**Background**

Small servers need more drives than their own ports can serve. Some of these drives sit in the same chassis, others in a box beside it. We need a SAS RAID controller card that a technician plugs into a PCI Express slot. It groups the drives itself, so that the host need not.

**Goals**

- Serve eight SAS or SATA lanes at 6 Gb/s: four through a shielded port at the rear, four through a port that faces the inside of the server.
- Run RAID 0, 1 and 10 on the card.
- Work at full load in air of 55 °C moving at 1 m/s. The air comes from the card's inner end and leaves at the rear, and flows aslant in some servers.
- Bear the cables: up to 55.5 N to push the external plug home, and a pull of 49 N on either cable.

**Constraints**

- Volume: 100,000 a year.
- Power: 12 W at most, with no more than 2.1 A from the slot's 12 V.
- Mass: 120 g at most.
- Slot: PCI Express x8, 98 contacts at 1.0 mm pitch; board 1.57 mm thick; key centred 59.05 mm from the bracket's outer face.
- Low-profile outline: 167.65 x 68.9 mm at most, parts 14.47 mm above the board and 2.67 mm below.
- Full-height bracket to PCIe CEM: 120.02 x 18.42 mm, 0.86 mm thick.
- Air openings in the bracket: 3 mm across at most, to hold back radio noise.
- Ports: SFF-8088 outside (26 contacts), SFF-8087 inside (36 contacts), both at 0.8 mm pitch.

The designer's answer:

## What the slot leaves free

The standard fixes the card edge, the bracket's outline and the room around the board. I choose the layout, the cooling and the way cable forces reach the chassis.

Three cases govern:

- **Heat.** I allow 9.8 W in all, 8 W of it in the controller. The chip may reach 110 °C, which leaves 55 K above the air.
- **External cable.** A push of 55.5 N inward and a pull of 49 N outward must bypass the soldered contacts.
- **Internal cable.** 49 N pulls toward the inner end of the card.

## One line from rear to inner end

The board is 167.65 x 67.5 mm. From the bracket inward come the external port (its frame ends at 34.6 mm), the controller under its sink (54.6 to 96.5 mm) and the internal port (mouth at 152 mm). Before that mouth the board is cut away from 157.5 mm on, which gives room for plug and fingers.

| Choice | Taken | Weighed against it | Why the other loses |
|---|---|---|---|
| Cooling | passive sink | 10 mm fan on a 2.5 mm base | 2.1 chip + 0.4 pad + 2.5 + 10 = 15.0 mm, over the 14.47 allowed |
| Sink form | 1.2 x 1.3 mm pins | plain fins | fins have about 124 cm² against 110, but block air that comes aslant |
| Sink hold | two sprung push pins | thermal adhesive | the sink could not come off for rework |
| Port frame | casting, screwed to the board | folded sheet, soldered | solder would carry 55.5 N, and the sheet offers no thick seat for a seal |

## Getting 8 W out of the chip

The sink is 41.8 x 41.9 mm and 11 mm high, on a 2.5 mm base. Of its 15 x 15 pins, eight give way to the springs. The remaining 217 have 217 x 5.0 x 8.5 = 9,200 mm² of side; with the base, about 110 cm².

The pad is 20 mm square and squeezed to 0.4 mm. At 3 W/mK it costs 8 x 0.0004 / (3 x 0.0004) = 2.7 K. The sink then needs 8 / (0.011 x 52.3) = 14 W/m²K, or 19.5 where the air is already 15 K warmer. I expect more than that at 1 m/s, but air that bypasses the sink makes it a matter for test. The chip's own resistance, from junction to lid, must still be taken from its data sheet and added.

Each spring has 0.5 mm wire, a 3.8 mm mean diameter and eight active coils, so its rate is 70,000 x 0.5⁴ / (8 x 3.8³ x 8) = 1.25 N/mm. Pressed from 13.5 to 7.73 mm, it gives 7.2 N. Two give 14.4 N, some 75 times the weight of the 20 g sink. The pins' barbs catch behind 3 mm holes in the board. The lid, through the pad, is the stop, so height tolerances change the spring's length and not the contact.

## A port frame that spares the solder

The external cage is one zinc casting. Two 1.9 mm pegs locate it, and four M2 screws from the back hold it. If the pegs alone took the push, their shear would be 55.5 / (2 x 2.84) = 10 MPa. The 49 N pull shears the zinc before the two latch windows at four places of about 1.35 x 0.7 mm, so at 13 MPa. Die-cast zinc bears some 200 MPa in shear.

I take the plug's snout as 17.2 x 5.6 mm and guide it with 0.07 mm of play a side. A single slide for the whole 28.5 mm guide, at 0.5 degrees of draft, would add 0.25 mm a side at the mouth. So the slide forms only the first 11 mm, which adds 0.10. Behind that, the die halves form a level floor from above and a bridge from below.

## Closing the rear against noise

The nose passes through the bracket with a 0.4 mm gap all round. A 3 mm conductive gasket, squeezed to 2 mm between bracket and cage, closes it. The gasket's room starts 0.86 mm behind the outer face and the board starts at 1.9 mm, so the board is notched there and the seat runs all round. A thin sprung cover closes the cage's top.

The bracket has 135 vents of 1.8 mm. For a 15 K rise the air must carry 9.8 / (1.1 x 1,005 x 15) = 0.6 l/s.

## The internal latch

A folded shell stands in front of the internal receptacle and takes the plug's two latches. Its four legs and the feet of its walls are soldered to the board. If the two rear legs alone held it down, each would bear 49 x 8.45 / 8 / 2 = 26 N, or 26 / (0.55 x 0.3) = 157 MPa; half-hard nickel silver yields at about 400. The solder round such a leg would see 26 / (1.7 x 1.57) = 10 MPa, a third of its short-term shear strength.

## Pieces at 100,000 a year

| Piece | Material | Process | What it asks of the shape |
|---|---|---|---|
| Circuit board | FR4, eight layers | etch, laminate, drill, rout, bevel | round inside corners |
| Bracket | steel DC01, nickel plated | progressive die | reliefs beside the bends, one bend radius |
| Cage | zinc, nickel on copper | die casting with one slide | draft, cored screw holes |
| Cage cover | stainless spring steel 301 | progressive die | one thickness, sides bent past square |
| Latch shell | nickel silver | progressive die, tumbled | windows clear of the bends |
| Heat sink | aluminium 6063-T6, black anodised | extrude, saw, drill, cross-cut | straight cuts right across |
| Springs | stainless steel 304 | coiling | closed ends |
| Gasket, thermal pad, labels | conductive foam, filled silicone, PET | steel-rule die | flat outlines |

Bought parts are the controller, both receptacles, the brass push pins, two #4-40 screws for the bracket and four thread-forming M2 x 6 screws for the cage. So are the regulators, coils and capacitors, not drawn here, that turn the slot's 12 V into the chip's supplies.

## Order of assembly

1. Solder the small parts, controller, receptacles and latch shell.
2. Snap the cover on the cage and label it. Set the cage over its receptacle and drive four screws from the back.
3. Put a spring on each push pin, snap the pins into the sink and stick on the pad. Press the sink home.
4. Slip the gasket over the nose, slide on the bracket and drive its two screws from above.
5. Load firmware, test, and label the bracket.

## Verdict on each target

| Target | Verdict |
|---|---|
| Eight lanes at 6 Gb/s; RAID 0, 1 and 10 | to be tested, with firmware |
| Full load at 55 °C and 1 m/s | to be tested, with air straight and aslant |
| 55.5 N push, 49 N pull | to be tested: cage and shell have margin, but the path through the thin bracket and the card edge into the chassis needs a pull test in a server |
| 100,000 a year | the processes chosen suit it, but it isn't shown: the time to assemble, load and test a card must be worked out against some 400 a working day |
| 12 W, 2.1 A | met as budgeted: 9.8 W, or 0.82 A if all comes from 12 V |
| 120 g | met by estimate: board 30, sink 20, cage 16, bracket 14, the rest 20, so about 100 g |
| Slot: 98 contacts, 1.57 mm board, key at 59.05 mm | board and key: met; the 98 contacts belong to the copper pattern, which is not drawn here |
| Outline 167.65 x 68.9 mm | met at nominal size: 167.65 x 67.5 mm; the length has no margin, so the routing tolerance must lie on the short side |
| 14.47 mm above, 2.67 mm below | met: 13.73 mm at the push-pin heads, 2.40 mm at the bracket screws' tips; coils and capacitors must be chosen lower than the pin heads |
| Bracket 120.02 x 18.42 x 0.86 mm | met: drawn at exactly these sizes |
| Air openings up to 3 mm | met: 1.8 mm |
| SFF-8088 and SFF-8087 ports | 26 and 36 contacts at 0.8 mm: met; fit of the plugs: to be tested |

The weak spots still open:

- Snout, keys and latch windows rest on assumed plug sizes. Real cables must be tried before any die is cut.
- The two bracket labels cover 22 of the 135 vents wholly and a few more in part. The heat test must run with them on; if it fails, they must shrink.
- The webs between vents are 0.68 mm, less than the sheet's thickness. The die should pierce neighbouring holes in separate stations.
- The regulators' pins and set values must be checked against their data sheets before the board is ordered.

design.py (build123d, millimetres) builds the pieces and their assembly, and ends with product, the parts list, where each made piece names the folder of its shop programs. Its other words: bodies: what moves as one, the first standing still; joins: how the copies of a body hold; flexible: thin and springy; springs: their two ends; order: each copy with the way it comes from, and how far; show: about six seconds of the product at work; stands: false if it is held, hung or bolted down; mounted: what a wall, door or bench holds; part_of: the larger machine; carries: the load of its use; yearly: how many are made in a year; spec: the ratings, loads, sizes and flows of such a product; tools: tool points with their payload.

FILE: design.py
"""SAS RAID controller card: PCIe x8, low profile on a full-height bracket, one external and one internal port."""
from math import cos, radians, sin, tan

from build123d import *

# x runs from the fingers' tips, y from the bracket's outer face, z from the foot of its flange.

# Board: PCIe CEM x8 card edge, half length
BOARD_T, BOARD_Z = 1.57, 4.44
BOARD_TOP = BOARD_Z + BOARD_T
BOARD_FRONT, BOARD_L, BOARD_H = 1.9, 167.65, 67.5
BOARD_END = BOARD_FRONT + BOARD_L
SHOULDER_X, EAR_X, EAR_L = -12.75, -4.5, 15
KEY_Y, KEY_W, KEY_DEPTH = 59.05, 1.9, 8.4
EDGE_FROM, EDGE_TO = KEY_Y - 12.15, KEY_Y + 39.15
GUARD_GAP, GUARD_L = 3.65, 8  # the tab that keeps the card out of a PCI slot
BEVEL, BEVEL_DEPTH = 20, 1.3
STEP_X, STEP_Y = -40.5, 157.5  # cut away before the internal port
MOUNT_D, MOUNT_Y, MOUNT_XS = 3.18, 9.4, (-63.25, -9.35)
TOOLING_HOLES = [(-16, 163.8), (-62.5, 16.5)]

# Bracket: PCIe CEM, full height; x from the flange's seat
SHEET, BEND_R = 0.86, 0.5
BRACKET_X, BRACKET_L = -104.86, 120.02
FACE_LOW, FACE_TOP = 3.17, 21.59
FLANGE_L, FLANGE_TOP, NECK_LOW, NECK_TOP = 11.43, 19.05, 2.92, 4.56
SLOT_Y, SLOT_W = 5.08, 4.42
NOTCH_Y, NOTCH_Z, NOTCH_W, NOTCH_MOUTH = 7.24, 9.15, 3.05, 4.6
TONGUE_X, TONGUE_STEP, TONGUE_R, TIP_L, TIP_ANGLE = 112.75, 4.11, 1.91, 5.07, 5
TAB_W, TAB_L, TAB_R, RELIEF_W, RELIEF_DEPTH = 6.35, 12.57, 1.27, 1.5, 0.45
TAB_XS = [x - BRACKET_X for x in MOUNT_XS]
THREAD_D, THREAD_PITCH, BRACKET_SCREW_L, COLLAR_H = 2.845, 0.635, 3.97, 0.9  # #4-40 UNC x 5/32
LIP_FROM, LIP_TO, LIP_L = 25.4, 93, 2.3
WIDE_FROM, WIDE_TO, WIDE_L = 46, 83, 3.7
VENT_D, VENT_X, VENT_Z, VENT_DX, VENT_DZ, VENT_COLUMNS, VENT_ROWS = 1.8, 5.1, 7.3, 1.9, 1.6, 55, 7
PLAIN_COLUMNS, PORT_COLUMNS, RELIEF_COLUMNS = range(12, 16), range(23, 36), (17, 21, 45, 49)
WINDOW_GAP, WINDOW_R = 0.4, 0.8

# Receptacles, SFF-8086: y from the front face, toward the plug; seen into the mouth, contact 1 is on the left
CONTACT_PITCH, CONTACT_W, CONTACT_T, STAGGER = 0.8, 0.35, 0.2, 0.4
OUTER_WAYS, OUTER_Y, INNER_WAYS, INNER_X, INNER_Y = 13, 17.5, 18, -54, 141.3
HOUSING_L, HOUSING_H, HOUSING_SIDE, BACK_H = 9.3, 5.35, 0.8, 3.6
SLOT_H, SLOT_Z, SLOT_DEPTH, SLOT_SIDE, SLOT_LEAD = 1.2, 3.5, 6.5, 1.1, 0.3  # slots of 11.8 and 15.8 for paddle cards of 11.6 and 15.6 x 1
PEG_D, PEG_HOLE_D, PEG_L, PEG_Y, PEG_SIDE = 1.4, 1.55, 1.2, -7, 1.2
UPPER_TAIL, LOWER_TAIL, TAIL_L = -10.1, -0.7, 1.4
CHEEK_H, CHEEK_L, CHEEK_PLAY, GROOVE_X, GROOVE_W = 0.5, 6.9, 0.05, 6.6, 0.9  # the internal housing's cheeks centre the shell's hood
SPUR_OUT, SPUR_L, SPUR_H = 1, 1.2, 2

# External port, SFF-8088: x from its middle, z from the board
PORT_X = -45
NOSE_W, NOSE_LOW, NOSE_H, NOSE_OUT, NOSE_CHAMFER = 19, 0.4, 7.8, 3.5, 0.4  # the PCIe CEM connector zone begins 0.35 over the board
SNOUT_W, SNOUT_H, SNOUT_Z, SNOUT_PLAY = 17.2, 5.6, 4, 0.07  # the plug's snout and its play a side; snout, keys and latches are estimates
GUIDE_W, GUIDE_H = SNOUT_W + 2 * SNOUT_PLAY, SNOUT_H + 2 * SNOUT_PLAY
FLOOR_Z, ROOF_Z = SNOUT_Z - GUIDE_H / 2, SNOUT_Z + GUIDE_H / 2
ROOF_END, BRIDGE_FROM, BRIDGE_TO = 7.5, 21, 25  # behind the throat, level floor, walls and bridge guide the snout to its tip
THROAT_DRAFT, LEAD_IN = 0.5, 0.3
KEY_SLOT_X, KEY_SLOT_W, KEY_SLOT_END = -1.2, 1.2, -0.4
KEY_RIB, KEY_RIB_X, KEY_RIB_Z = 0.8, 0.7, 5.4
LATCH_X, LATCH_Y, LATCH_W, LATCH_L = 4.3, -1.5, 2.4, 1.3
CAGE_W, CAGE_END, CAGE_WALL, CAGE_R = 20.7, 34.6, 1.6, 0.6
DRAFT, CORE_DRAFT, PARTING = 1, 2.5, 1.6
GASKET_T, GASKET_GAP, GASKET_WEB, GASKET_GRIP = 3, 2, 2, 0.15  # drawn free; it grips the nose, and bracket and seat squeeze it by a third
GASKET, GASKET_Z = (NOSE_W + 2 * GASKET_WEB, NOSE_H - NOSE_LOW + 2 * GASKET_WEB), (NOSE_LOW + NOSE_H) / 2
GASKET_HOLE = tuple(size - 2 * (GASKET_WEB + GASKET_GRIP) for size in GASKET)
SEAT_Y, SEAT_W = SHEET + GASKET_GAP, 25  # the gasket's seat runs all round the nose, through a notch in the board
BOSS_D, CAGE_THREAD, CAGE_PITCH, CAGE_SCREW_L, CAGE_HOLE_D = 4.2, 2, 0.4, 6, 2.2
CORED_D, CORED_DEPTH = 1.85, 5.2  # the screws form their own thread
CAGE_BOSSES = [(side * x, y) for x, y in ((10.9, 8.2), (7.9, 32.1)) for side in (-1, 1)]
CAGE_PEGS, CAGE_PEG_D, CAGE_PEG_HOLE_D = [(side * 8.5, 14) for side in (-1, 1)], 1.9, 2
WELL_GAP, ARCH_W, ARCH_H = 0.6, 10.6, 0.6  # the floor is open round the receptacle, and the lanes pass under the rear wall
WEDGE_Y, WEDGE_L, WEDGE_H, WEDGE_OUT = 30.2, 4.4, 5.2, 0.9
LUG_YS, LUG_L, LUG_H, LUG_OUT = (14.5, 22), 3, 2, 0.4
COVER_T, COVER_R, COVER_FROM, COVER_LOW, COVER_PLAY, FLAP_W, FLAP_R = 0.2, 0.8, 10.8, 0.3, 0.15, 18.4, 1.2
COVER_SIDE, COVER_BACK = CAGE_W / 2 + 0.1, CAGE_END + 0.5  # inner faces
COVER_TOE, FLAP_TOE = 3, 7  # sides and flap lean in: they press on the cage, and so earth the cover
COVER_TO = CAGE_END - FLAP_R  # where the sides end
LAP_W, LAP_FROM = 19, 4.8  # the cover's top runs on over the cage's roof
LUG_WINDOW, LUG_WINDOW_Z = (LUG_L + 2 * COVER_PLAY, LUG_H + 2 * COVER_PLAY), PARTING + LUG_H / 2
SKIRT_FROM, SKIRT_Z = WEDGE_Y - WEDGE_L / 2 - 2 * COVER_PLAY, WEDGE_H + 2 * COVER_PLAY  # the sides step up over the wedges
FINGER_ROOT, FINGER_L, FINGER_W, FINGER_GAP, FINGER_ANGLE = 30.3, 4.8, 3, 0.5, 15

# Latch shell, SFF-8087: y from the receptacle's front face; the legs stand 17.8 apart in holes of 0.8, as in the mini-SAS land pattern
SHELL_T, SHELL_R, SHELL_W, SHELL_H, SHELL_FROM, SHELL_TO = 0.3, 0.3, 18.1, 8.6, 0.5, 10.7
HOOD_W, HOOD_ROOT, HOOD_END, HOOD_ANGLE = 10, 0, -6.8, 60
HOOD_DROP = SHELL_H - SHELL_T - HOUSING_H
CATCH_X, CATCH_Y, CATCH_W, CATCH_L = 2.9, 9.3, 2.4, 1.2  # the plug's latch is an estimate
RIB_L, RIB_W, RIB_H, RIB_Z, ROOF_RIB_L, ROOF_RIB_Y = 7, 0.5, 0.3, 5.6, 12, 7.4
LEG_YS, LEG_W, LEG_L, LEG_TIP, LEG_HOLE_D = (2.7, 8.7), 0.55, 2.2, 0.4, 0.8  # legs and the whole foot of each wall are soldered

# Controller and its sink
SINK_X, SINK_Y = -37.8, 75.5
CHIP_W, CHIP_RIM, LID_W, CHIP_H = 27, 1.2, 21, 2.1
PAD_W, PAD_T, PAD_SQUEEZE = 20, 0.5, 0.1
SINK_Z = BOARD_TOP + CHIP_H + PAD_T - PAD_SQUEEZE
FINS, FIN_PITCH, FIN_T, CROSS_CUT, ROOT_R = 15, 2.9, 1.2, 1.6, 0.4
SINK_BASE, SINK_H, SPRING_ROOM_D = 2.5, 11, 6.5
SINK_W, SINK_L = (FINS - 1) * FIN_PITCH + FIN_T, FINS * FIN_PITCH - CROSS_CUT
PIN_PLACES = [(side * 5.5 * FIN_PITCH, side * 5.5 * FIN_PITCH) for side in (-1, 1)]
PIN_HOLE_D, PIN_D, PIN_GRIP, HEAD_D, HEAD_H = 3, 2.8, 14.3, 4.8, 1
BARB_D, BARB_W, BARB_L, BARB_TIP_D, SLIT_W, SLIT_TOP = 3.6, 1.8, 2.2, 2.3, 1.5, 13  # each leg bends 0.36 in the hole, at 245 MPa
SPRING_D, SPRING_WIRE, SPRING_COILS, SPRING_FREE = 4.3, 0.5, 8, 13.5  # 7 N fitted, 10.5 N solid; the barbs keep it on its pin
SPRING_FITTED = BOARD_Z + PIN_GRIP - SINK_Z - SINK_BASE

# Labels, blank: width, length and middle
LABEL_T, FLAT_R = 0.1, 0.6
MAKER_LABEL, MAKER_LABEL_AT = (10, 15), (-90.1, 12.4)
PORT_LABEL, PORT_LABEL_AT = (5, 17), (-32.5, 11.9)
CAGE_LABEL, CAGE_LABEL_AT = (9, 5), (-43.5, 21.9)

FRONT = Plane.XZ.offset(-SHEET)  # the bracket's inner face, looking out
LOW = (Align.CENTER, Align.CENTER, Align.MIN)


def rounded(corners):
    """A face from corners (u, v) or (u, v, radius)."""
    with BuildSketch() as face:
        Polygon(*[corner[:2] for corner in corners], align=None)
        for u, v, radius in (corner for corner in corners if len(corner) == 3):
            fillet(face.vertices().sort_by_distance((u, v, 0))[0], radius)
    return face.sketch


def bent(plane, middle_line, thickness, radius, width):
    """A strip that follows its middle line, with an inside radius at each corner."""
    with BuildPart() as strip:
        with BuildSketch(plane):
            with BuildLine():
                FilletPolyline(*middle_line, radius=radius + thickness / 2)
            trace(line_width=thickness)
        extrude(amount=width / 2, both=True)
    return strip.part


def drafted(plan, height, angle, foot=0):
    """A cast form that narrows both ways from the parting."""
    with BuildPart() as form:
        for rise in (height - PARTING, foot - PARTING):
            with BuildSketch(Plane.XY.offset(PARTING)):
                add(plan)
            extrude(amount=rise, taper=angle)
    return form.part


def contact_span(ways):
    return (ways - 1) * CONTACT_PITCH


def housing_width(ways):
    return contact_span(ways) + 2 * (SLOT_SIDE + HOUSING_SIDE)


def peg_places(ways):
    return [(side * (contact_span(ways) / 2 + PEG_SIDE), PEG_Y) for side in (-1, 1)]


def contact_xs(ways, row):
    """Contacts 1, 2, ... of the lower row A or the upper row B."""
    first = (contact_span(ways) + (STAGGER if row == "B" else -STAGGER)) / 2
    return [first - k * CONTACT_PITCH for k in range(ways)]


PIN_HOLES = [(SINK_X + x, SINK_Y + y) for x, y in PIN_PLACES]
CAGE_HOLES, CAGE_PEG_HOLES = ([(PORT_X + x, y) for x, y in places] for places in (CAGE_BOSSES, CAGE_PEGS))
LEG_HOLES = [(INNER_X + side * (SHELL_W - SHELL_T) / 2, INNER_Y + y) for side in (-1, 1) for y in LEG_YS]
PEG_HOLES = ([(PORT_X - x, OUTER_Y - y) for x, y in peg_places(OUTER_WAYS)]
             + [(INNER_X + x, INNER_Y + y) for x, y in peg_places(INNER_WAYS)])


def board_outline():
    guard, key, lead = EDGE_FROM - GUARD_GAP, KEY_W / 2, 0.5
    left, right, notch = PORT_X - SEAT_W / 2 - 0.6, PORT_X + SEAT_W / 2 + 0.6, SEAT_Y + CAGE_WALL + 0.3
    return rounded([
        (-BOARD_H, BOARD_FRONT, 1), (left, BOARD_FRONT, 1), (left, notch, 1), (right, notch, 1), (right, BOARD_FRONT, 1),
        (EAR_X, BOARD_FRONT, 0.5), (EAR_X, BOARD_FRONT + EAR_L, 0.5), (SHOULDER_X, BOARD_FRONT + EAR_L, 1),
        (SHOULDER_X, guard - GUARD_L, 1), (EAR_X, guard - GUARD_L, 0.5), (EAR_X, guard, 0.5), (SHOULDER_X, guard, 1.7), (SHOULDER_X, EDGE_FROM, 1.7),
        (-lead, EDGE_FROM), (0, EDGE_FROM + lead), (0, KEY_Y - key - lead), (-lead, KEY_Y - key), (-KEY_DEPTH, KEY_Y - key, 0.9),
        (-KEY_DEPTH, KEY_Y + key, 0.9), (-lead, KEY_Y + key), (0, KEY_Y + key + lead), (0, EDGE_TO - lead), (-lead, EDGE_TO),
        (SHOULDER_X, EDGE_TO, 1), (SHOULDER_X, BOARD_END, 1), (STEP_X, BOARD_END, 1), (STEP_X, STEP_Y, 1), (-BOARD_H, STEP_Y, 1)])


def make_board():
    holes = [(MOUNT_D, [(x, MOUNT_Y) for x in MOUNT_XS] + TOOLING_HOLES), (PIN_HOLE_D, PIN_HOLES),
             (CAGE_HOLE_D, CAGE_HOLES), (CAGE_PEG_HOLE_D, CAGE_PEG_HOLES), (PEG_HOLE_D, PEG_HOLES), (LEG_HOLE_D, LEG_HOLES)]
    drop = BEVEL_DEPTH * tan(radians(BEVEL))
    with BuildPart() as board:
        with BuildSketch():
            add(board_outline())
            for diameter, places in holes:
                with Locations(places):
                    Circle(diameter / 2, mode=Mode.SUBTRACT)
        extrude(amount=BOARD_T)
        with BuildSketch(Plane.XZ.offset(-EDGE_FROM)):  # bevels of the card edge
            Polygon((-BEVEL_DEPTH, 0), (0, 0), (0, drop), align=None)
            Polygon((-BEVEL_DEPTH, BOARD_T), (0, BOARD_T - drop), (0, BOARD_T), align=None)
        extrude(amount=EDGE_FROM - EDGE_TO, mode=Mode.SUBTRACT)
    return board.part


def vent_places():
    """The staggered field, less what port, reliefs and the plain strip for marks take."""
    return [(VENT_X + i * VENT_DX, VENT_Z + j * VENT_DZ) for i in range(VENT_COLUMNS) for j in range(VENT_ROWS)
            if (i + j) % 2 and i not in PLAIN_COLUMNS
            and not (i in PORT_COLUMNS and j < VENT_ROWS - 1) and not (i in RELIEF_COLUMNS and j == 0)]


# The bracket's outline in runs of corners: (x, z) on the face, (y, z) on the flange, (x, y) on the lip
TAB_ROOT, LIP_ROOT = BOARD_Z + BEND_R, FACE_TOP - SHEET - BEND_R
WINDOW_AT, WINDOW = (PORT_X - BRACKET_X, BOARD_TOP + GASKET_Z), (NOSE_W + 2 * WINDOW_GAP, NOSE_H - NOSE_LOW + 2 * WINDOW_GAP)
LOW_NECK = [(NECK_LOW, 0, 1), (NECK_LOW + FACE_LOW, FACE_LOW, 1)]
TOP_NECK = [(NECK_TOP + FACE_TOP - FLANGE_TOP, FACE_TOP, 1), (NECK_TOP, FLANGE_TOP, 1)]
TONGUE = [(TONGUE_X - TONGUE_STEP, FACE_LOW, 1), (TONGUE_X, FACE_LOW + TONGUE_STEP, 1), (BRACKET_L, FACE_LOW + TONGUE_STEP, TONGUE_R),
          (BRACKET_L, FACE_TOP - TONGUE_STEP, TONGUE_R), (TONGUE_X, FACE_TOP - TONGUE_STEP, 1), (TONGUE_X - TONGUE_STEP, FACE_TOP, 1)]
FLANGE = [(-FLANGE_L, FLANGE_TOP, 1), (-FLANGE_L, NOTCH_Z + NOTCH_MOUTH / 2, 0.5), (-NOTCH_Y, NOTCH_Z + NOTCH_W / 2, 0.5),
          (-NOTCH_Y, NOTCH_Z - NOTCH_W / 2, 0.5), (-FLANGE_L, NOTCH_Z - NOTCH_MOUTH / 2, 0.5), (-FLANGE_L, 0, 1.5),
          (-SLOT_Y - SLOT_W / 2, 0, 1), (-SLOT_Y - SLOT_W / 2, FACE_LOW + SLOT_W / 2, 2.2),
          (-SLOT_Y + SLOT_W / 2, FACE_LOW + SLOT_W / 2, 2.2), (-SLOT_Y + SLOT_W / 2, 0, 0.5)]
LIP = [(LIP_TO, LIP_L, 0.5), (WIDE_TO, LIP_L, 0.5), (WIDE_TO - WIDE_L + LIP_L, WIDE_L, 0.5),
       (WIDE_FROM + WIDE_L - LIP_L, WIDE_L, 0.5), (WIDE_FROM, LIP_L, 0.5), (LIP_FROM, LIP_L, 0.5)]


def reliefs(start, end, edge, root):
    """The corners before and after a tab or lip that leaves an edge between start and end."""
    way = RELIEF_W if end > start else -RELIEF_W
    floor = root + (RELIEF_DEPTH if root > edge else -RELIEF_DEPTH)
    return ([(start - way, edge, 1), (start - way, floor, 0.7), (start, floor, 0.43)],
            [(end, floor, 0.43), (end + way, floor, 0.7), (end + way, edge, 1)])


def make_bracket():
    half, outline = SHEET / 2, [(-SHEET, 0), *LOW_NECK]
    for x in TAB_XS:
        before, after = reliefs(x - TAB_W / 2, x + TAB_W / 2, FACE_LOW, TAB_ROOT)
        outline += [*before, (x - TAB_W / 2, TAB_ROOT), (x + TAB_W / 2, TAB_ROOT), *after]
    before, after = reliefs(LIP_TO, LIP_FROM, FACE_TOP, LIP_ROOT)
    outline += [*TONGUE, *before, (LIP_TO, LIP_ROOT), (LIP_FROM, LIP_ROOT), *after, *TOP_NECK, (-SHEET, FLANGE_TOP)]
    tip = (BRACKET_L - TIP_L + TIP_L * cos(radians(TIP_ANGLE)), half - TIP_L * sin(radians(TIP_ANGLE)))
    with BuildPart() as bracket:
        add(bent(Plane.XY.offset(FACE_TOP / 2), [(-half, -FLANGE_L), (-half, half), (BRACKET_L - TIP_L, half), tip], SHEET, BEND_R, FACE_TOP))
        with BuildSketch(FRONT):
            add(rounded(outline))
            with Locations(WINDOW_AT):
                RectangleRounded(*WINDOW, WINDOW_R, mode=Mode.SUBTRACT)
            with Locations(vent_places()):
                Circle(VENT_D / 2, mode=Mode.SUBTRACT)
        extrude(amount=FLANGE_L + SHEET, mode=Mode.INTERSECT)
        with BuildSketch(Plane.YZ):  # screw slot and notch of the flange
            Rectangle(FLANGE_L, FLANGE_TOP, align=(Align.MAX, Align.MIN))
            add(rounded([(0, FLANGE_TOP), *FLANGE, (0, 0)]), mode=Mode.SUBTRACT)
        extrude(amount=-SHEET, mode=Mode.SUBTRACT)
        for x in TAB_XS:
            tab = bent(Plane.YZ.offset(x), [(half, TAB_ROOT + 0.01), (half, BOARD_Z - half), (TAB_L, BOARD_Z - half)], SHEET, BEND_R, TAB_W)
            add(tab.fillet(TAB_R, tab.edges().filter_by(Axis.Z).group_by(Axis.Y)[-1]))
        with Locations([(x, MOUNT_Y, BOARD_Z - SHEET - COLLAR_H) for x in TAB_XS]):
            Cylinder((THREAD_D + SHEET) / 2, COLLAR_H, align=LOW)
            Cylinder(THREAD_D / 2, COLLAR_H + SHEET, align=LOW, mode=Mode.SUBTRACT)
        with BuildPart():  # the stiffening lip
            add(bent(Plane.YZ.offset((LIP_FROM + LIP_TO) / 2), [(half, LIP_ROOT - 0.01), (half, FACE_TOP - half), (WIDE_L, FACE_TOP - half)],
                     SHEET, BEND_R, LIP_TO - LIP_FROM))
            with BuildSketch():
                add(rounded([(LIP_FROM, 0), (LIP_TO, 0), *LIP]))
            extrude(amount=FACE_TOP, mode=Mode.INTERSECT)
    return bracket.part


def cage_opening():
    """The room behind the bridge, open above and below."""
    with BuildSketch() as plan:
        with Locations((0, BRIDGE_TO)):
            Rectangle(CAGE_W - 2 * CAGE_WALL, CAGE_END - CAGE_WALL - BRIDGE_TO, align=(Align.CENTER, Align.MIN))
        with Locations(CAGE_BOSSES):
            Circle(BOSS_D / 2, mode=Mode.SUBTRACT)
        fillet(plan.vertices().filter_by_position(Axis.Y, BRIDGE_TO + 1, CAGE_END), CAGE_R)
    return drafted(plan.sketch, NOSE_H, -CORE_DRAFT)


def throat():
    """The keyed passage through the nose, with its lead-in."""
    with BuildPart() as way:
        with BuildSketch(Plane.XZ.offset(-ROOF_END)):
            with Locations((0, SNOUT_Z)):
                Rectangle(GUIDE_W, GUIDE_H)
            with Locations((-GUIDE_W / 2, KEY_RIB_Z)):
                Rectangle(3 * KEY_RIB, KEY_RIB, mode=Mode.SUBTRACT)
            with Locations((KEY_RIB_X, ROOF_Z)):
                Rectangle(KEY_RIB, 2 * KEY_RIB, mode=Mode.SUBTRACT)
        extrude(amount=ROOF_END + NOSE_OUT, taper=-THROAT_DRAFT)
        with BuildSketch(Plane.XZ.offset(NOSE_OUT)), Locations((0, SNOUT_Z)):
            Rectangle(GUIDE_W + 2 * LEAD_IN, GUIDE_H + 2 * LEAD_IN)
        extrude(amount=-2 * LEAD_IN, taper=30)
    return way.part


def guide_room(level, to, start, end):
    """A length of the guide that opens from its floor or its roof, so that it needs no draft along the plug."""
    with BuildPart() as room:
        with BuildSketch(Plane.XY.offset(level)), Locations((0, start)):
            Rectangle(GUIDE_W, end - start, align=(Align.CENTER, Align.MIN))
        extrude(amount=to - level, taper=-CORE_DRAFT)
    return room.part


def trough():
    return guide_room(FLOOR_Z, NOSE_H, ROOF_END, BRIDGE_FROM - GUIDE_H * tan(radians(CORE_DRAFT)))


def vault():
    return guide_room(ROOF_Z, 0, BRIDGE_FROM, BRIDGE_TO)

def cored_holes():
    with BuildPart() as holes:
        with BuildSketch(), Locations(CAGE_BOSSES):
            Circle(CORED_D / 2)
        extrude(amount=CORED_DEPTH, taper=DRAFT)
    return holes.part


def make_cage():
    lug = [(-0.2, PARTING), (LUG_OUT, PARTING), (LUG_OUT - 0.05, PARTING + 0.6), (-0.2, PARTING + LUG_H)]
    wedge = [(-0.2, 0), (WEDGE_OUT - 0.05, 0), (WEDGE_OUT, PARTING), (-0.2, WEDGE_H)]
    with BuildSketch() as plan:
        with Locations((0, SEAT_Y)):
            Rectangle(NOSE_W, NOSE_OUT + SEAT_Y, align=(Align.CENTER, Align.MAX))
            RectangleRounded(CAGE_W, CAGE_END - SEAT_Y, CAGE_R, align=(Align.CENTER, Align.MIN))
    with BuildSketch() as seat, Locations((0, SEAT_Y)):
        RectangleRounded(SEAT_W, CAGE_WALL, 0.4, align=(Align.CENTER, Align.MIN))
    with BuildSketch() as bosses, Locations(CAGE_BOSSES[:2]):
        Circle(BOSS_D / 2)
    with BuildPart() as cage:
        add(drafted(plan.sketch, NOSE_H, DRAFT))
        top = cage.faces().sort_by(Axis.Z)[-1]
        chamfer(top.edges(), NOSE_CHAMFER)
        with Locations((0, -NOSE_OUT)):  # the nose stands clear of the board's plane
            Box(SEAT_W, 2 * (NOSE_OUT + SEAT_Y) + CAGE_WALL, NOSE_LOW, align=LOW, mode=Mode.SUBTRACT)
        add(drafted(seat.sketch, NOSE_H + GASKET_WEB, DRAFT, NOSE_LOW - GASKET_WEB))
        add(drafted(bosses.sketch, NOSE_H, DRAFT))
        for y, length, section in (*[(y, LUG_L, lug) for y in LUG_YS], (WEDGE_Y, WEDGE_L, wedge)):  # the cover snaps over the lugs
            with BuildSketch(Plane.XZ.offset(-y)):
                Polygon(*[(CAGE_W / 2 + out, z) for out, z in section], align=None)
                mirror(about=Plane.YZ)
            extrude(amount=length / 2, both=True)
        with BuildSketch(), Locations(CAGE_PEGS):
            Circle(CAGE_PEG_D / 2)
        extrude(amount=-PEG_L, taper=DRAFT)
        add([throat(), trough(), vault(), cage_opening(), cored_holes()], mode=Mode.SUBTRACT)
        with BuildSketch(), Locations((0, OUTER_Y - WELL_GAP)):
            RectangleRounded(housing_width(OUTER_WAYS) + 2 * WELL_GAP, HOUSING_L, CAGE_R, align=(Align.CENTER, Align.MIN))
        extrude(amount=PARTING, taper=CORE_DRAFT, mode=Mode.SUBTRACT)
        with Locations((0, CAGE_END - CAGE_WALL / 2, 0)):
            Box(ARCH_W, 2 * CAGE_WALL, ARCH_H, align=LOW, mode=Mode.SUBTRACT)
        with BuildSketch(Plane.XY.offset(NOSE_H)):  # latch windows and key slot
            with Locations((-LATCH_X, LATCH_Y), (LATCH_X, LATCH_Y)):
                Rectangle(LATCH_W, LATCH_L)
            with Locations((KEY_SLOT_X, KEY_SLOT_END)):
                Rectangle(KEY_SLOT_W, NOSE_OUT, align=(Align.CENTER, Align.MAX))
        extrude(amount=SNOUT_Z - NOSE_H, mode=Mode.SUBTRACT)
    return cage.part


def make_cage_cover():
    half, dip = COVER_T / 2, radians(FINGER_ANGLE)
    x, y, z = COVER_SIDE + half, COVER_BACK + half, NOSE_H + half
    foot, flap_foot = x - (z - COVER_LOW) * tan(radians(COVER_TOE)), y - (z - ARCH_H) * tan(radians(FLAP_TOE))
    with BuildPart() as cover:
        add(bent(Plane.XZ.offset(-(COVER_FROM + COVER_TO) / 2), [(-foot, COVER_LOW), (-x, z), (x, z), (foot, COVER_LOW)],
                 COVER_T, COVER_R, COVER_TO - COVER_FROM))
        add(bent(Plane.YZ, [(COVER_TO, z), (y, z), (flap_foot, ARCH_H)], COVER_T, FLAP_R, FLAP_W))
        with Locations((0, LAP_FROM, z)):
            Box(LAP_W, COVER_FROM - LAP_FROM, COVER_T, align=(Align.CENTER, Align.MIN, Align.CENTER))
        with BuildSketch(Plane.YZ):
            with Locations([(lug, LUG_WINDOW_Z) for lug in LUG_YS]):
                Rectangle(*LUG_WINDOW)
            with Locations((SKIRT_FROM, 0)):
                Rectangle(COVER_TO - SKIRT_FROM, SKIRT_Z, align=Align.MIN)
        extrude(amount=CAGE_W, both=True, mode=Mode.SUBTRACT)
        with BuildSketch(Plane.XY.offset(z)), Locations((0, FINGER_ROOT + FINGER_GAP)):
            Rectangle(FINGER_W + 2 * FINGER_GAP, FINGER_L + 2 * FINGER_GAP, align=(Align.CENTER, Align.MAX))
        extrude(amount=half, both=True, mode=Mode.SUBTRACT)
        tip = (FINGER_ROOT - FINGER_L * cos(dip), z - FINGER_L * sin(dip))  # the lanced finger stays clear of the contacts
        add(bent(Plane.YZ, [(FINGER_ROOT + FINGER_GAP, z), (FINGER_ROOT, z), tip], COVER_T, COVER_R, FINGER_W))
    return cover.part


def make_gasket():
    with BuildPart() as gasket:
        with BuildSketch():
            RectangleRounded(*GASKET, FLAT_R)
            Rectangle(*GASKET_HOLE, mode=Mode.SUBTRACT)
        extrude(amount=GASKET_T)
    return gasket.part


def make_contacts(ways):
    """Both rows of a receptacle: the upper one runs over the housing's back."""
    low, high, top = CONTACT_T / 2, SLOT_Z + SLOT_H / 2, HOUSING_H - 0.4
    back = -HOUSING_L + low
    upper = [(UPPER_TAIL - TAIL_L / 2, low), (back, low), (back, BACK_H), (-7.9, top), (-6, top), (-2.2, high - 0.1), (-1, high + 0.5)]
    lower = [(LOWER_TAIL + TAIL_L / 2, low), (-1.8, low), (-1.8, 0.8), (-6, 0.8), (-6, 1.6), (-2.2, high - SLOT_H + 0.1), (-1, high - SLOT_H - 0.5)]
    rows = {row: bent(Plane.YZ, line, CONTACT_T, 0.2, CONTACT_W) for row, line in (("A", lower), ("B", upper))}
    with BuildPart() as contacts:
        for row, contact in rows.items():
            with Locations([(x, 0) for x in contact_xs(ways, row)]):
                add(contact)
    return contacts.part


def make_receptacle(ways, cheeks=False):
    width, slot, back = housing_width(ways), contact_span(ways) + 2 * SLOT_SIDE, CONTACT_T / 2 - HOUSING_L
    with BuildPart() as housing:
        with BuildSketch(Plane.YZ):
            add(rounded([(0, 0), (0, HOUSING_H), (-7.4, HOUSING_H, 1), (back, BACK_H, 1), (back, 0)]))
        extrude(amount=width / 2, both=True)
        if cheeks:
            with BuildSketch(Plane.XY.offset(HOUSING_H)):
                Rectangle(width, CHEEK_L, align=(Align.CENTER, Align.MAX))
                Rectangle(HOOD_W + 2 * CHEEK_PLAY, 2 * CHEEK_L, mode=Mode.SUBTRACT)
                with Locations((-GROOVE_X, 0), (GROOVE_X, 0)):
                    Rectangle(GROOVE_W, 2 * CHEEK_L, mode=Mode.SUBTRACT)
            extrude(amount=CHEEK_H)
            with Locations((-width / 2, back)):
                Box(SPUR_OUT, SPUR_L, SPUR_H, align=(Align.MAX, Align.MIN, Align.MIN))
        with Locations((0, 0, SLOT_Z)):
            Box(slot, 2 * SLOT_DEPTH, SLOT_H, mode=Mode.SUBTRACT)
        with BuildSketch(Plane.XZ), Locations((0, SLOT_Z)):
            Rectangle(slot + 2 * SLOT_LEAD, SLOT_H + 2 * SLOT_LEAD)
        extrude(amount=SLOT_LEAD, taper=45, mode=Mode.SUBTRACT)
        with Locations([(side * width / 2, -HOUSING_L / 2) for side in (-1, 1)]):
            Box(1, 2.5, 1.6, align=LOW, mode=Mode.SUBTRACT)
        with Locations(peg_places(ways)):
            Cylinder(PEG_D / 2, PEG_L, align=(Align.CENTER, Align.CENTER, Align.MAX))
        add(make_contacts(ways), mode=Mode.SUBTRACT)
    return housing.part


# A pointed leg of the shell: (y, z) about its middle
LEG = [(-LEG_W / 2, 0), (-LEG_W / 2, LEG_TIP - LEG_L), (-LEG_TIP / 2, -LEG_L), (LEG_TIP / 2, -LEG_L), (LEG_W / 2, LEG_TIP - LEG_L), (LEG_W / 2, 0)]


def make_latch_shell():
    half = SHELL_T / 2
    x, z = SHELL_W / 2 - half, SHELL_H - half
    middle, foot = (SHELL_FROM + SHELL_TO) / 2, HOOD_ROOT - HOOD_DROP / tan(radians(HOOD_ANGLE))
    ribs = [(Plane((side * x, middle, RIB_Z), x_dir=(0, 1, 0), z_dir=(side, 0, 0)), RIB_L) for side in (-1, 1)] + [(Plane((0, ROOF_RIB_Y, z)), ROOF_RIB_L)]
    with BuildPart() as shell:
        add(bent(Plane.XZ.offset(-middle), [(-x, 0), (-x, z), (x, z), (x, 0)], SHELL_T, SHELL_R, SHELL_TO - SHELL_FROM))
        add(bent(Plane.YZ, [(SHELL_FROM, z), (HOOD_ROOT, z), (foot, z - HOOD_DROP), (HOOD_END, z - HOOD_DROP)], SHELL_T, SHELL_R, HOOD_W))
        with BuildSketch(Plane.YZ.offset(-x), Plane.YZ.offset(x)), Locations([(y, 0) for y in LEG_YS]):
            Polygon(*LEG, align=None)
        extrude(amount=half, both=True)
        with Locations((-CATCH_X, CATCH_Y, z), (CATCH_X, CATCH_Y, z)):
            Box(CATCH_W, CATCH_L, SHELL_T, mode=Mode.SUBTRACT)
        for plane, length in ribs:  # embossed in both walls and in the roof
            for face, mode in ((half, Mode.ADD), (-half, Mode.SUBTRACT)):
                with BuildSketch(plane.offset(face)):
                    RectangleRounded(length + 2 * RIB_H, RIB_W + 2 * RIB_H, 0.2 + RIB_H)
                extrude(amount=RIB_H, taper=45, mode=mode)
    return shell.part


def make_controller():
    with BuildPart() as chip:
        Box(CHIP_W, CHIP_W, CHIP_RIM, align=LOW)
        Box(LID_W, LID_W, CHIP_H, align=LOW)
    return chip.part


def make_flat(width, length, thickness):
    with BuildPart() as flat:
        with BuildSketch():
            RectangleRounded(width, length, FLAT_R)
        extrude(amount=thickness)
    return flat.part


def make_thermal_pad():
    return make_flat(PAD_W, PAD_W, PAD_T)


def make_maker_label():
    return make_flat(*MAKER_LABEL, LABEL_T)


def make_port_label():
    return make_flat(*PORT_LABEL, LABEL_T)


def make_cage_label():
    return make_flat(*CAGE_LABEL, LABEL_T)


def sink_section():
    """The extruded profile, across (x) and up (z)."""
    corners = [(SINK_W / 2, 0), (-SINK_W / 2, 0)]
    for k in range(FINS):
        x = k * FIN_PITCH - SINK_W / 2
        corners += [(x, SINK_H), (x + FIN_T, SINK_H), (x + FIN_T, SINK_BASE, ROOT_R), (x + FIN_PITCH, SINK_BASE, ROOT_R)]
    return rounded(corners[:-2])


def make_heat_sink():
    with BuildPart() as sink:
        with BuildSketch(Plane.XZ):
            add(sink_section())
        extrude(amount=SINK_L / 2, both=True)
        with BuildSketch(Plane.XY.offset(SINK_BASE)):
            with GridLocations(0, FIN_PITCH, 1, FINS - 1):
                Rectangle(SINK_W, CROSS_CUT)
            with Locations(PIN_PLACES):
                Circle(SPRING_ROOM_D / 2)
        extrude(amount=SINK_H, mode=Mode.SUBTRACT)
        with Locations(PIN_PLACES):
            Cylinder(PIN_HOLE_D / 2, SINK_BASE, align=LOW, mode=Mode.SUBTRACT)
    return sink.part


def make_push_pin():
    """The barbs' shoulder lies at z = 0."""
    with BuildPart() as pin:
        with BuildSketch(Plane.XZ):
            add(rounded([(0, -BARB_L), (BARB_TIP_D / 2, -BARB_L), (BARB_D / 2, -0.3), (BARB_D / 2, 0), (PIN_D / 2, 0), (PIN_D / 2, PIN_GRIP),
                         (HEAD_D / 2, PIN_GRIP), (HEAD_D / 2, PIN_GRIP + HEAD_H, 0.2), (0, PIN_GRIP + HEAD_H)]))
        revolve(axis=Axis.Z)
        with BuildSketch(Plane.XZ):  # the slit ends in a round root
            SlotOverall(2 * SLIT_TOP, SLIT_W, rotation=90)
        extrude(amount=BARB_D, both=True, mode=Mode.SUBTRACT)
        with Locations([(0, side * (BARB_W + BARB_D) / 2, -BARB_L) for side in (-1, 1)]):  # flats, so that the folded barbs pass
            Box(BARB_D, BARB_D, BARB_L, align=LOW, mode=Mode.SUBTRACT)
    return pin.part


def make_spring():
    with BuildPart() as spring:
        with BuildSketch():
            Circle(SPRING_D / 2)
            Circle(SPRING_D / 2 - SPRING_WIRE, mode=Mode.SUBTRACT)
        extrude(amount=SPRING_FITTED)
    return spring.part


def make_screw(diameter, length, head_d, head_h):
    """Pan head with a cross recess."""
    with BuildPart() as screw:
        Cylinder(head_d / 2, head_h, align=LOW)
        fillet(screw.edges().sort_by(Axis.Z)[-1], head_h / 2)
        Cylinder(diameter / 2, length, align=(Align.CENTER, Align.CENTER, Align.MAX))
        with Locations((0, 0, head_h)), PolarLocations(0, 2, angular_range=180):
            Box(diameter, diameter / 4, head_h, mode=Mode.SUBTRACT)
    return screw.part


if __name__ == "__main__":
    outer, inner = Location((PORT_X, OUTER_Y, BOARD_TOP), (0, 0, 180)), Location((INNER_X, INNER_Y, BOARD_TOP))
    push_pin, spring = make_push_pin(), make_spring()
    bracket_screw, cage_screw = make_screw(THREAD_D, BRACKET_SCREW_L, 5.4, 2), make_screw(CAGE_THREAD, CAGE_SCREW_L, 4, 1.6)
    assembly = Compound(children=[
        Location((0, 0, BOARD_Z)) * make_board(),  # Circuit board-1
        Location((BRACKET_X, 0, 0)) * make_bracket(),  # Bracket-1
        *[Location((x, MOUNT_Y, BOARD_TOP)) * bracket_screw for x in MOUNT_XS],  # Bracket screw
        Location((PORT_X, 0, BOARD_TOP)) * make_cage(),  # Cage-1
        Location((PORT_X, 0, BOARD_TOP)) * make_cage_cover(),  # Cage cover-1
        *[Location((x, y, BOARD_Z), (180, 0, 0)) * cage_screw for x, y in CAGE_HOLES],  # Cage screw
        Location((PORT_X, SHEET + (GASKET_GAP + GASKET_T) / 2, BOARD_TOP + GASKET_Z), (90, 0, 0)) * make_gasket(),  # Gasket-1
        outer * make_receptacle(OUTER_WAYS),  # External receptacle-1
        outer * make_contacts(OUTER_WAYS),  # External contacts-1
        inner * make_receptacle(INNER_WAYS, cheeks=True),  # Internal receptacle-1
        inner * make_contacts(INNER_WAYS),  # Internal contacts-1
        inner * make_latch_shell(),  # Latch shell-1
        Location((SINK_X, SINK_Y, BOARD_TOP)) * make_controller(),  # Controller-1
        Location((SINK_X, SINK_Y, SINK_Z - PAD_T)) * make_thermal_pad(),  # Thermal pad-1
        Location((SINK_X, SINK_Y, SINK_Z)) * make_heat_sink(),  # Heat sink-1
        *[Location((x, y, SINK_Z + SINK_BASE)) * spring for x, y in PIN_HOLES],  # Spring
        *[Location((x, y, BOARD_Z)) * push_pin for x, y in PIN_HOLES],  # Push pin
        Location((MAKER_LABEL_AT[0], 0, MAKER_LABEL_AT[1]), (90, 0, 0)) * make_maker_label(),  # Maker label-1
        Location((PORT_LABEL_AT[0], 0, PORT_LABEL_AT[1]), (90, 0, 0)) * make_port_label(),  # Port label-1
        Location((*CAGE_LABEL_AT, BOARD_TOP + NOSE_H + COVER_T)) * make_cage_label(),  # Cage label-1
    ])

UP, DOWN, OUT = [0, 0, 1], [0, 0, -1], [0, -1, 0]
EXTERNAL, INTERNAL = "SFF-8086 receptacle, 26 contacts, right angle", "SFF-8086 receptacle, 36 contacts, right angle"
product = {
    "name": "SAS RAID controller card",
    "yearly": 100000,
    "pieces": {
        "Circuit board": {"folder": "circuit_board", "material": "FR4", "finish": "#1d5c40 plastic"},  # green solder mask
        "Bracket": {"folder": "bracket", "material": "steel DC01", "finish": "nickel"},
        "Cage": {"folder": "cage", "material": "zinc", "finish": "nickel"},
        "Cage cover": {"folder": "cage_cover", "material": "stainless spring steel 301", "finish": "stainless steel", "flexible": True},
        "Gasket": {"folder": "gasket", "material": "foam", "finish": "black foam"},  # nickel-coated, conductive foam
        "Latch shell": {"folder": "latch_shell", "material": "nickel silver", "finish": "nickel"},  # half hard and unplated
        "Thermal pad": {"folder": "thermal_pad", "material": "silicone", "finish": "grey rubber"},  # filled, 3 W/mK
        "Heat sink": {"folder": "heat_sink", "material": "aluminium 6063-T6", "finish": "black anodised"},
        "Spring": {"folder": "spring", "material": "stainless steel 304", "finish": "stainless steel"},  # hard-drawn wire
        "Maker label": {"folder": "maker_label", "material": "PET", "finish": "white plastic"},
        "Port label": {"folder": "port_label", "material": "PET", "finish": "white plastic"},
        "Cage label": {"folder": "cage_label", "material": "PET", "finish": "white plastic"},
        "Controller": {"bought": "SAS RAID controller chip, BGA-676 27 x 27, 8 W", "finish": "nickel", "grams": 5},
        "External receptacle": {"bought": EXTERNAL, "material": "PPS-GF40", "finish": "black plastic", "grams": 0.9},
        "External contacts": {"bought": EXTERNAL, "material": "phosphor bronze", "finish": "gold", "grams": 0.2},
        "Internal receptacle": {"bought": INTERNAL, "material": "PPS-GF40", "finish": "black plastic", "grams": 1.2},
        "Internal contacts": {"bought": INTERNAL, "material": "phosphor bronze", "finish": "gold", "grams": 0.3},
        "Push pin": {"bought": "heat sink push pin, brass, 14.3 grip for 3 mm holes", "material": "brass C360", "finish": "brass", "grams": 0.6, "flexible": True},
        "Bracket screw": {"bought": "pan head screw #4-40 UNC x 5/32 with locking patch", "material": "cold-heading steel C10C", "finish": "nickel",
                          "grams": 0.5, "threads": [{"male": True, "d": THREAD_D, "pitch": THREAD_PITCH, "from": [0, 0, 0], "to": [0, 0, -BRACKET_SCREW_L]}]},
        "Cage screw": {"bought": "thread-forming pan head screw DIN 7500 C M2 x 6", "material": "case-hardening steel 16MnCr5", "finish": "zinc steel",
                       "grams": 0.3, "threads": [{"male": True, "d": CAGE_THREAD, "pitch": -CAGE_PITCH, "from": [0, 0, 0], "to": [0, 0, -CAGE_SCREW_L]}]},
    },
    "bodies": {"card": []},
    "joins": [
        *[[part, "Circuit board-1", "solder"] for part in ("Controller-1", "External contacts-1", "Internal contacts-1", "Latch shell-1")],
        ["Cage cover-1", "Cage-1", "snap"], ["Push pin-1", "Circuit board-1", "snap"], ["Push pin-2", "Circuit board-1", "snap"],
        ["Thermal pad-1", "Heat sink-1", "glue"],  # pad and labels are self-adhesive
        ["Maker label-1", "Bracket-1", "glue"], ["Port label-1", "Bracket-1", "glue"], ["Cage label-1", "Cage cover-1", "glue"],
    ],
    "springs": [{"copy": f"Spring-{k}", "from": ["card", [x, y, SINK_Z + SINK_BASE]], "to": ["card", [x, y, BOARD_Z + PIN_GRIP]]}
                for k, (x, y) in enumerate(PIN_HOLES, 1)],
    "order": [
        {"put": ["Circuit board-1"]},
        {"put": ["Controller-1"], "from": UP, "travel": 10},
        {"put": ["External receptacle-1", "External contacts-1"], "from": UP, "travel": 10},
        {"put": ["Internal receptacle-1", "Internal contacts-1"], "from": UP, "travel": 10},
        {"put": ["Latch shell-1"], "from": UP, "travel": 15},
        {"group": "cage", "steps": [{"put": ["Cage-1"]}, {"put": ["Cage cover-1"], "from": UP, "travel": 12},
                                    {"put": ["Cage label-1"], "from": UP, "travel": 5}]},
        {"put": ["@cage"], "from": UP, "travel": 15},
        {"put": [f"Cage screw-{k}" for k in (1, 2, 3, 4)], "from": DOWN, "travel": 12},
        *[{"group": f"pin {k}", "steps": [{"put": [f"Push pin-{k}"]}, {"put": [f"Spring-{k}"], "from": DOWN, "travel": 20}]} for k in (1, 2)],
        {"group": "sink", "steps": [{"put": ["Heat sink-1"]}, *[{"put": [f"@pin {k}"], "from": UP, "travel": 20} for k in (1, 2)],
                                    {"put": ["Thermal pad-1"], "from": DOWN, "travel": 10}]},
        {"put": ["@sink"], "from": UP, "travel": 15},
        {"put": ["Gasket-1"], "from": OUT, "travel": 10},
        {"put": ["Bracket-1"], "from": OUT, "travel": 20},
        {"put": ["Bracket screw-1", "Bracket screw-2"], "from": UP, "travel": 20},
        {"put": ["Maker label-1", "Port label-1"], "from": OUT, "travel": 15},
    ],
    "show": [{"light": True, "seconds": 6}],  # the power lamp
    "stands": False,
    "mounted": ["Bracket-1"],  # the host's slot holds the card edge as well
    "part_of": "server",

    "carries": [{"on": ["Cage-1"], "newtons": 55.5, "way": [0, 1, 0]}],  # the plug, pushed home
    "spec": {
        "mates": [["Circuit board-1", "PCIe card"], ["Bracket-1", "PCIe bracket"], ["Cage-1", "SFF-8088"], ["Latch shell-1", "SFF-8087"]],
        "swap": {"pull": [-1, 0, 0], "grip": "Bracket-1", "tools": True},
        "air": {"in": [0, 1, 0], "watts": 9.8, "rise": 15, "m_s": 1, "inlet": 55},
        "loads": [{"on": "Cage-1", "newtons": 49, "way": OUT}, {"on": "Latch shell-1", "newtons": 49, "way": [0, 1, 0]}],  # a pull on each cable
        "volts": 12, "watts": 9.8, "grams": 100,
    },
}
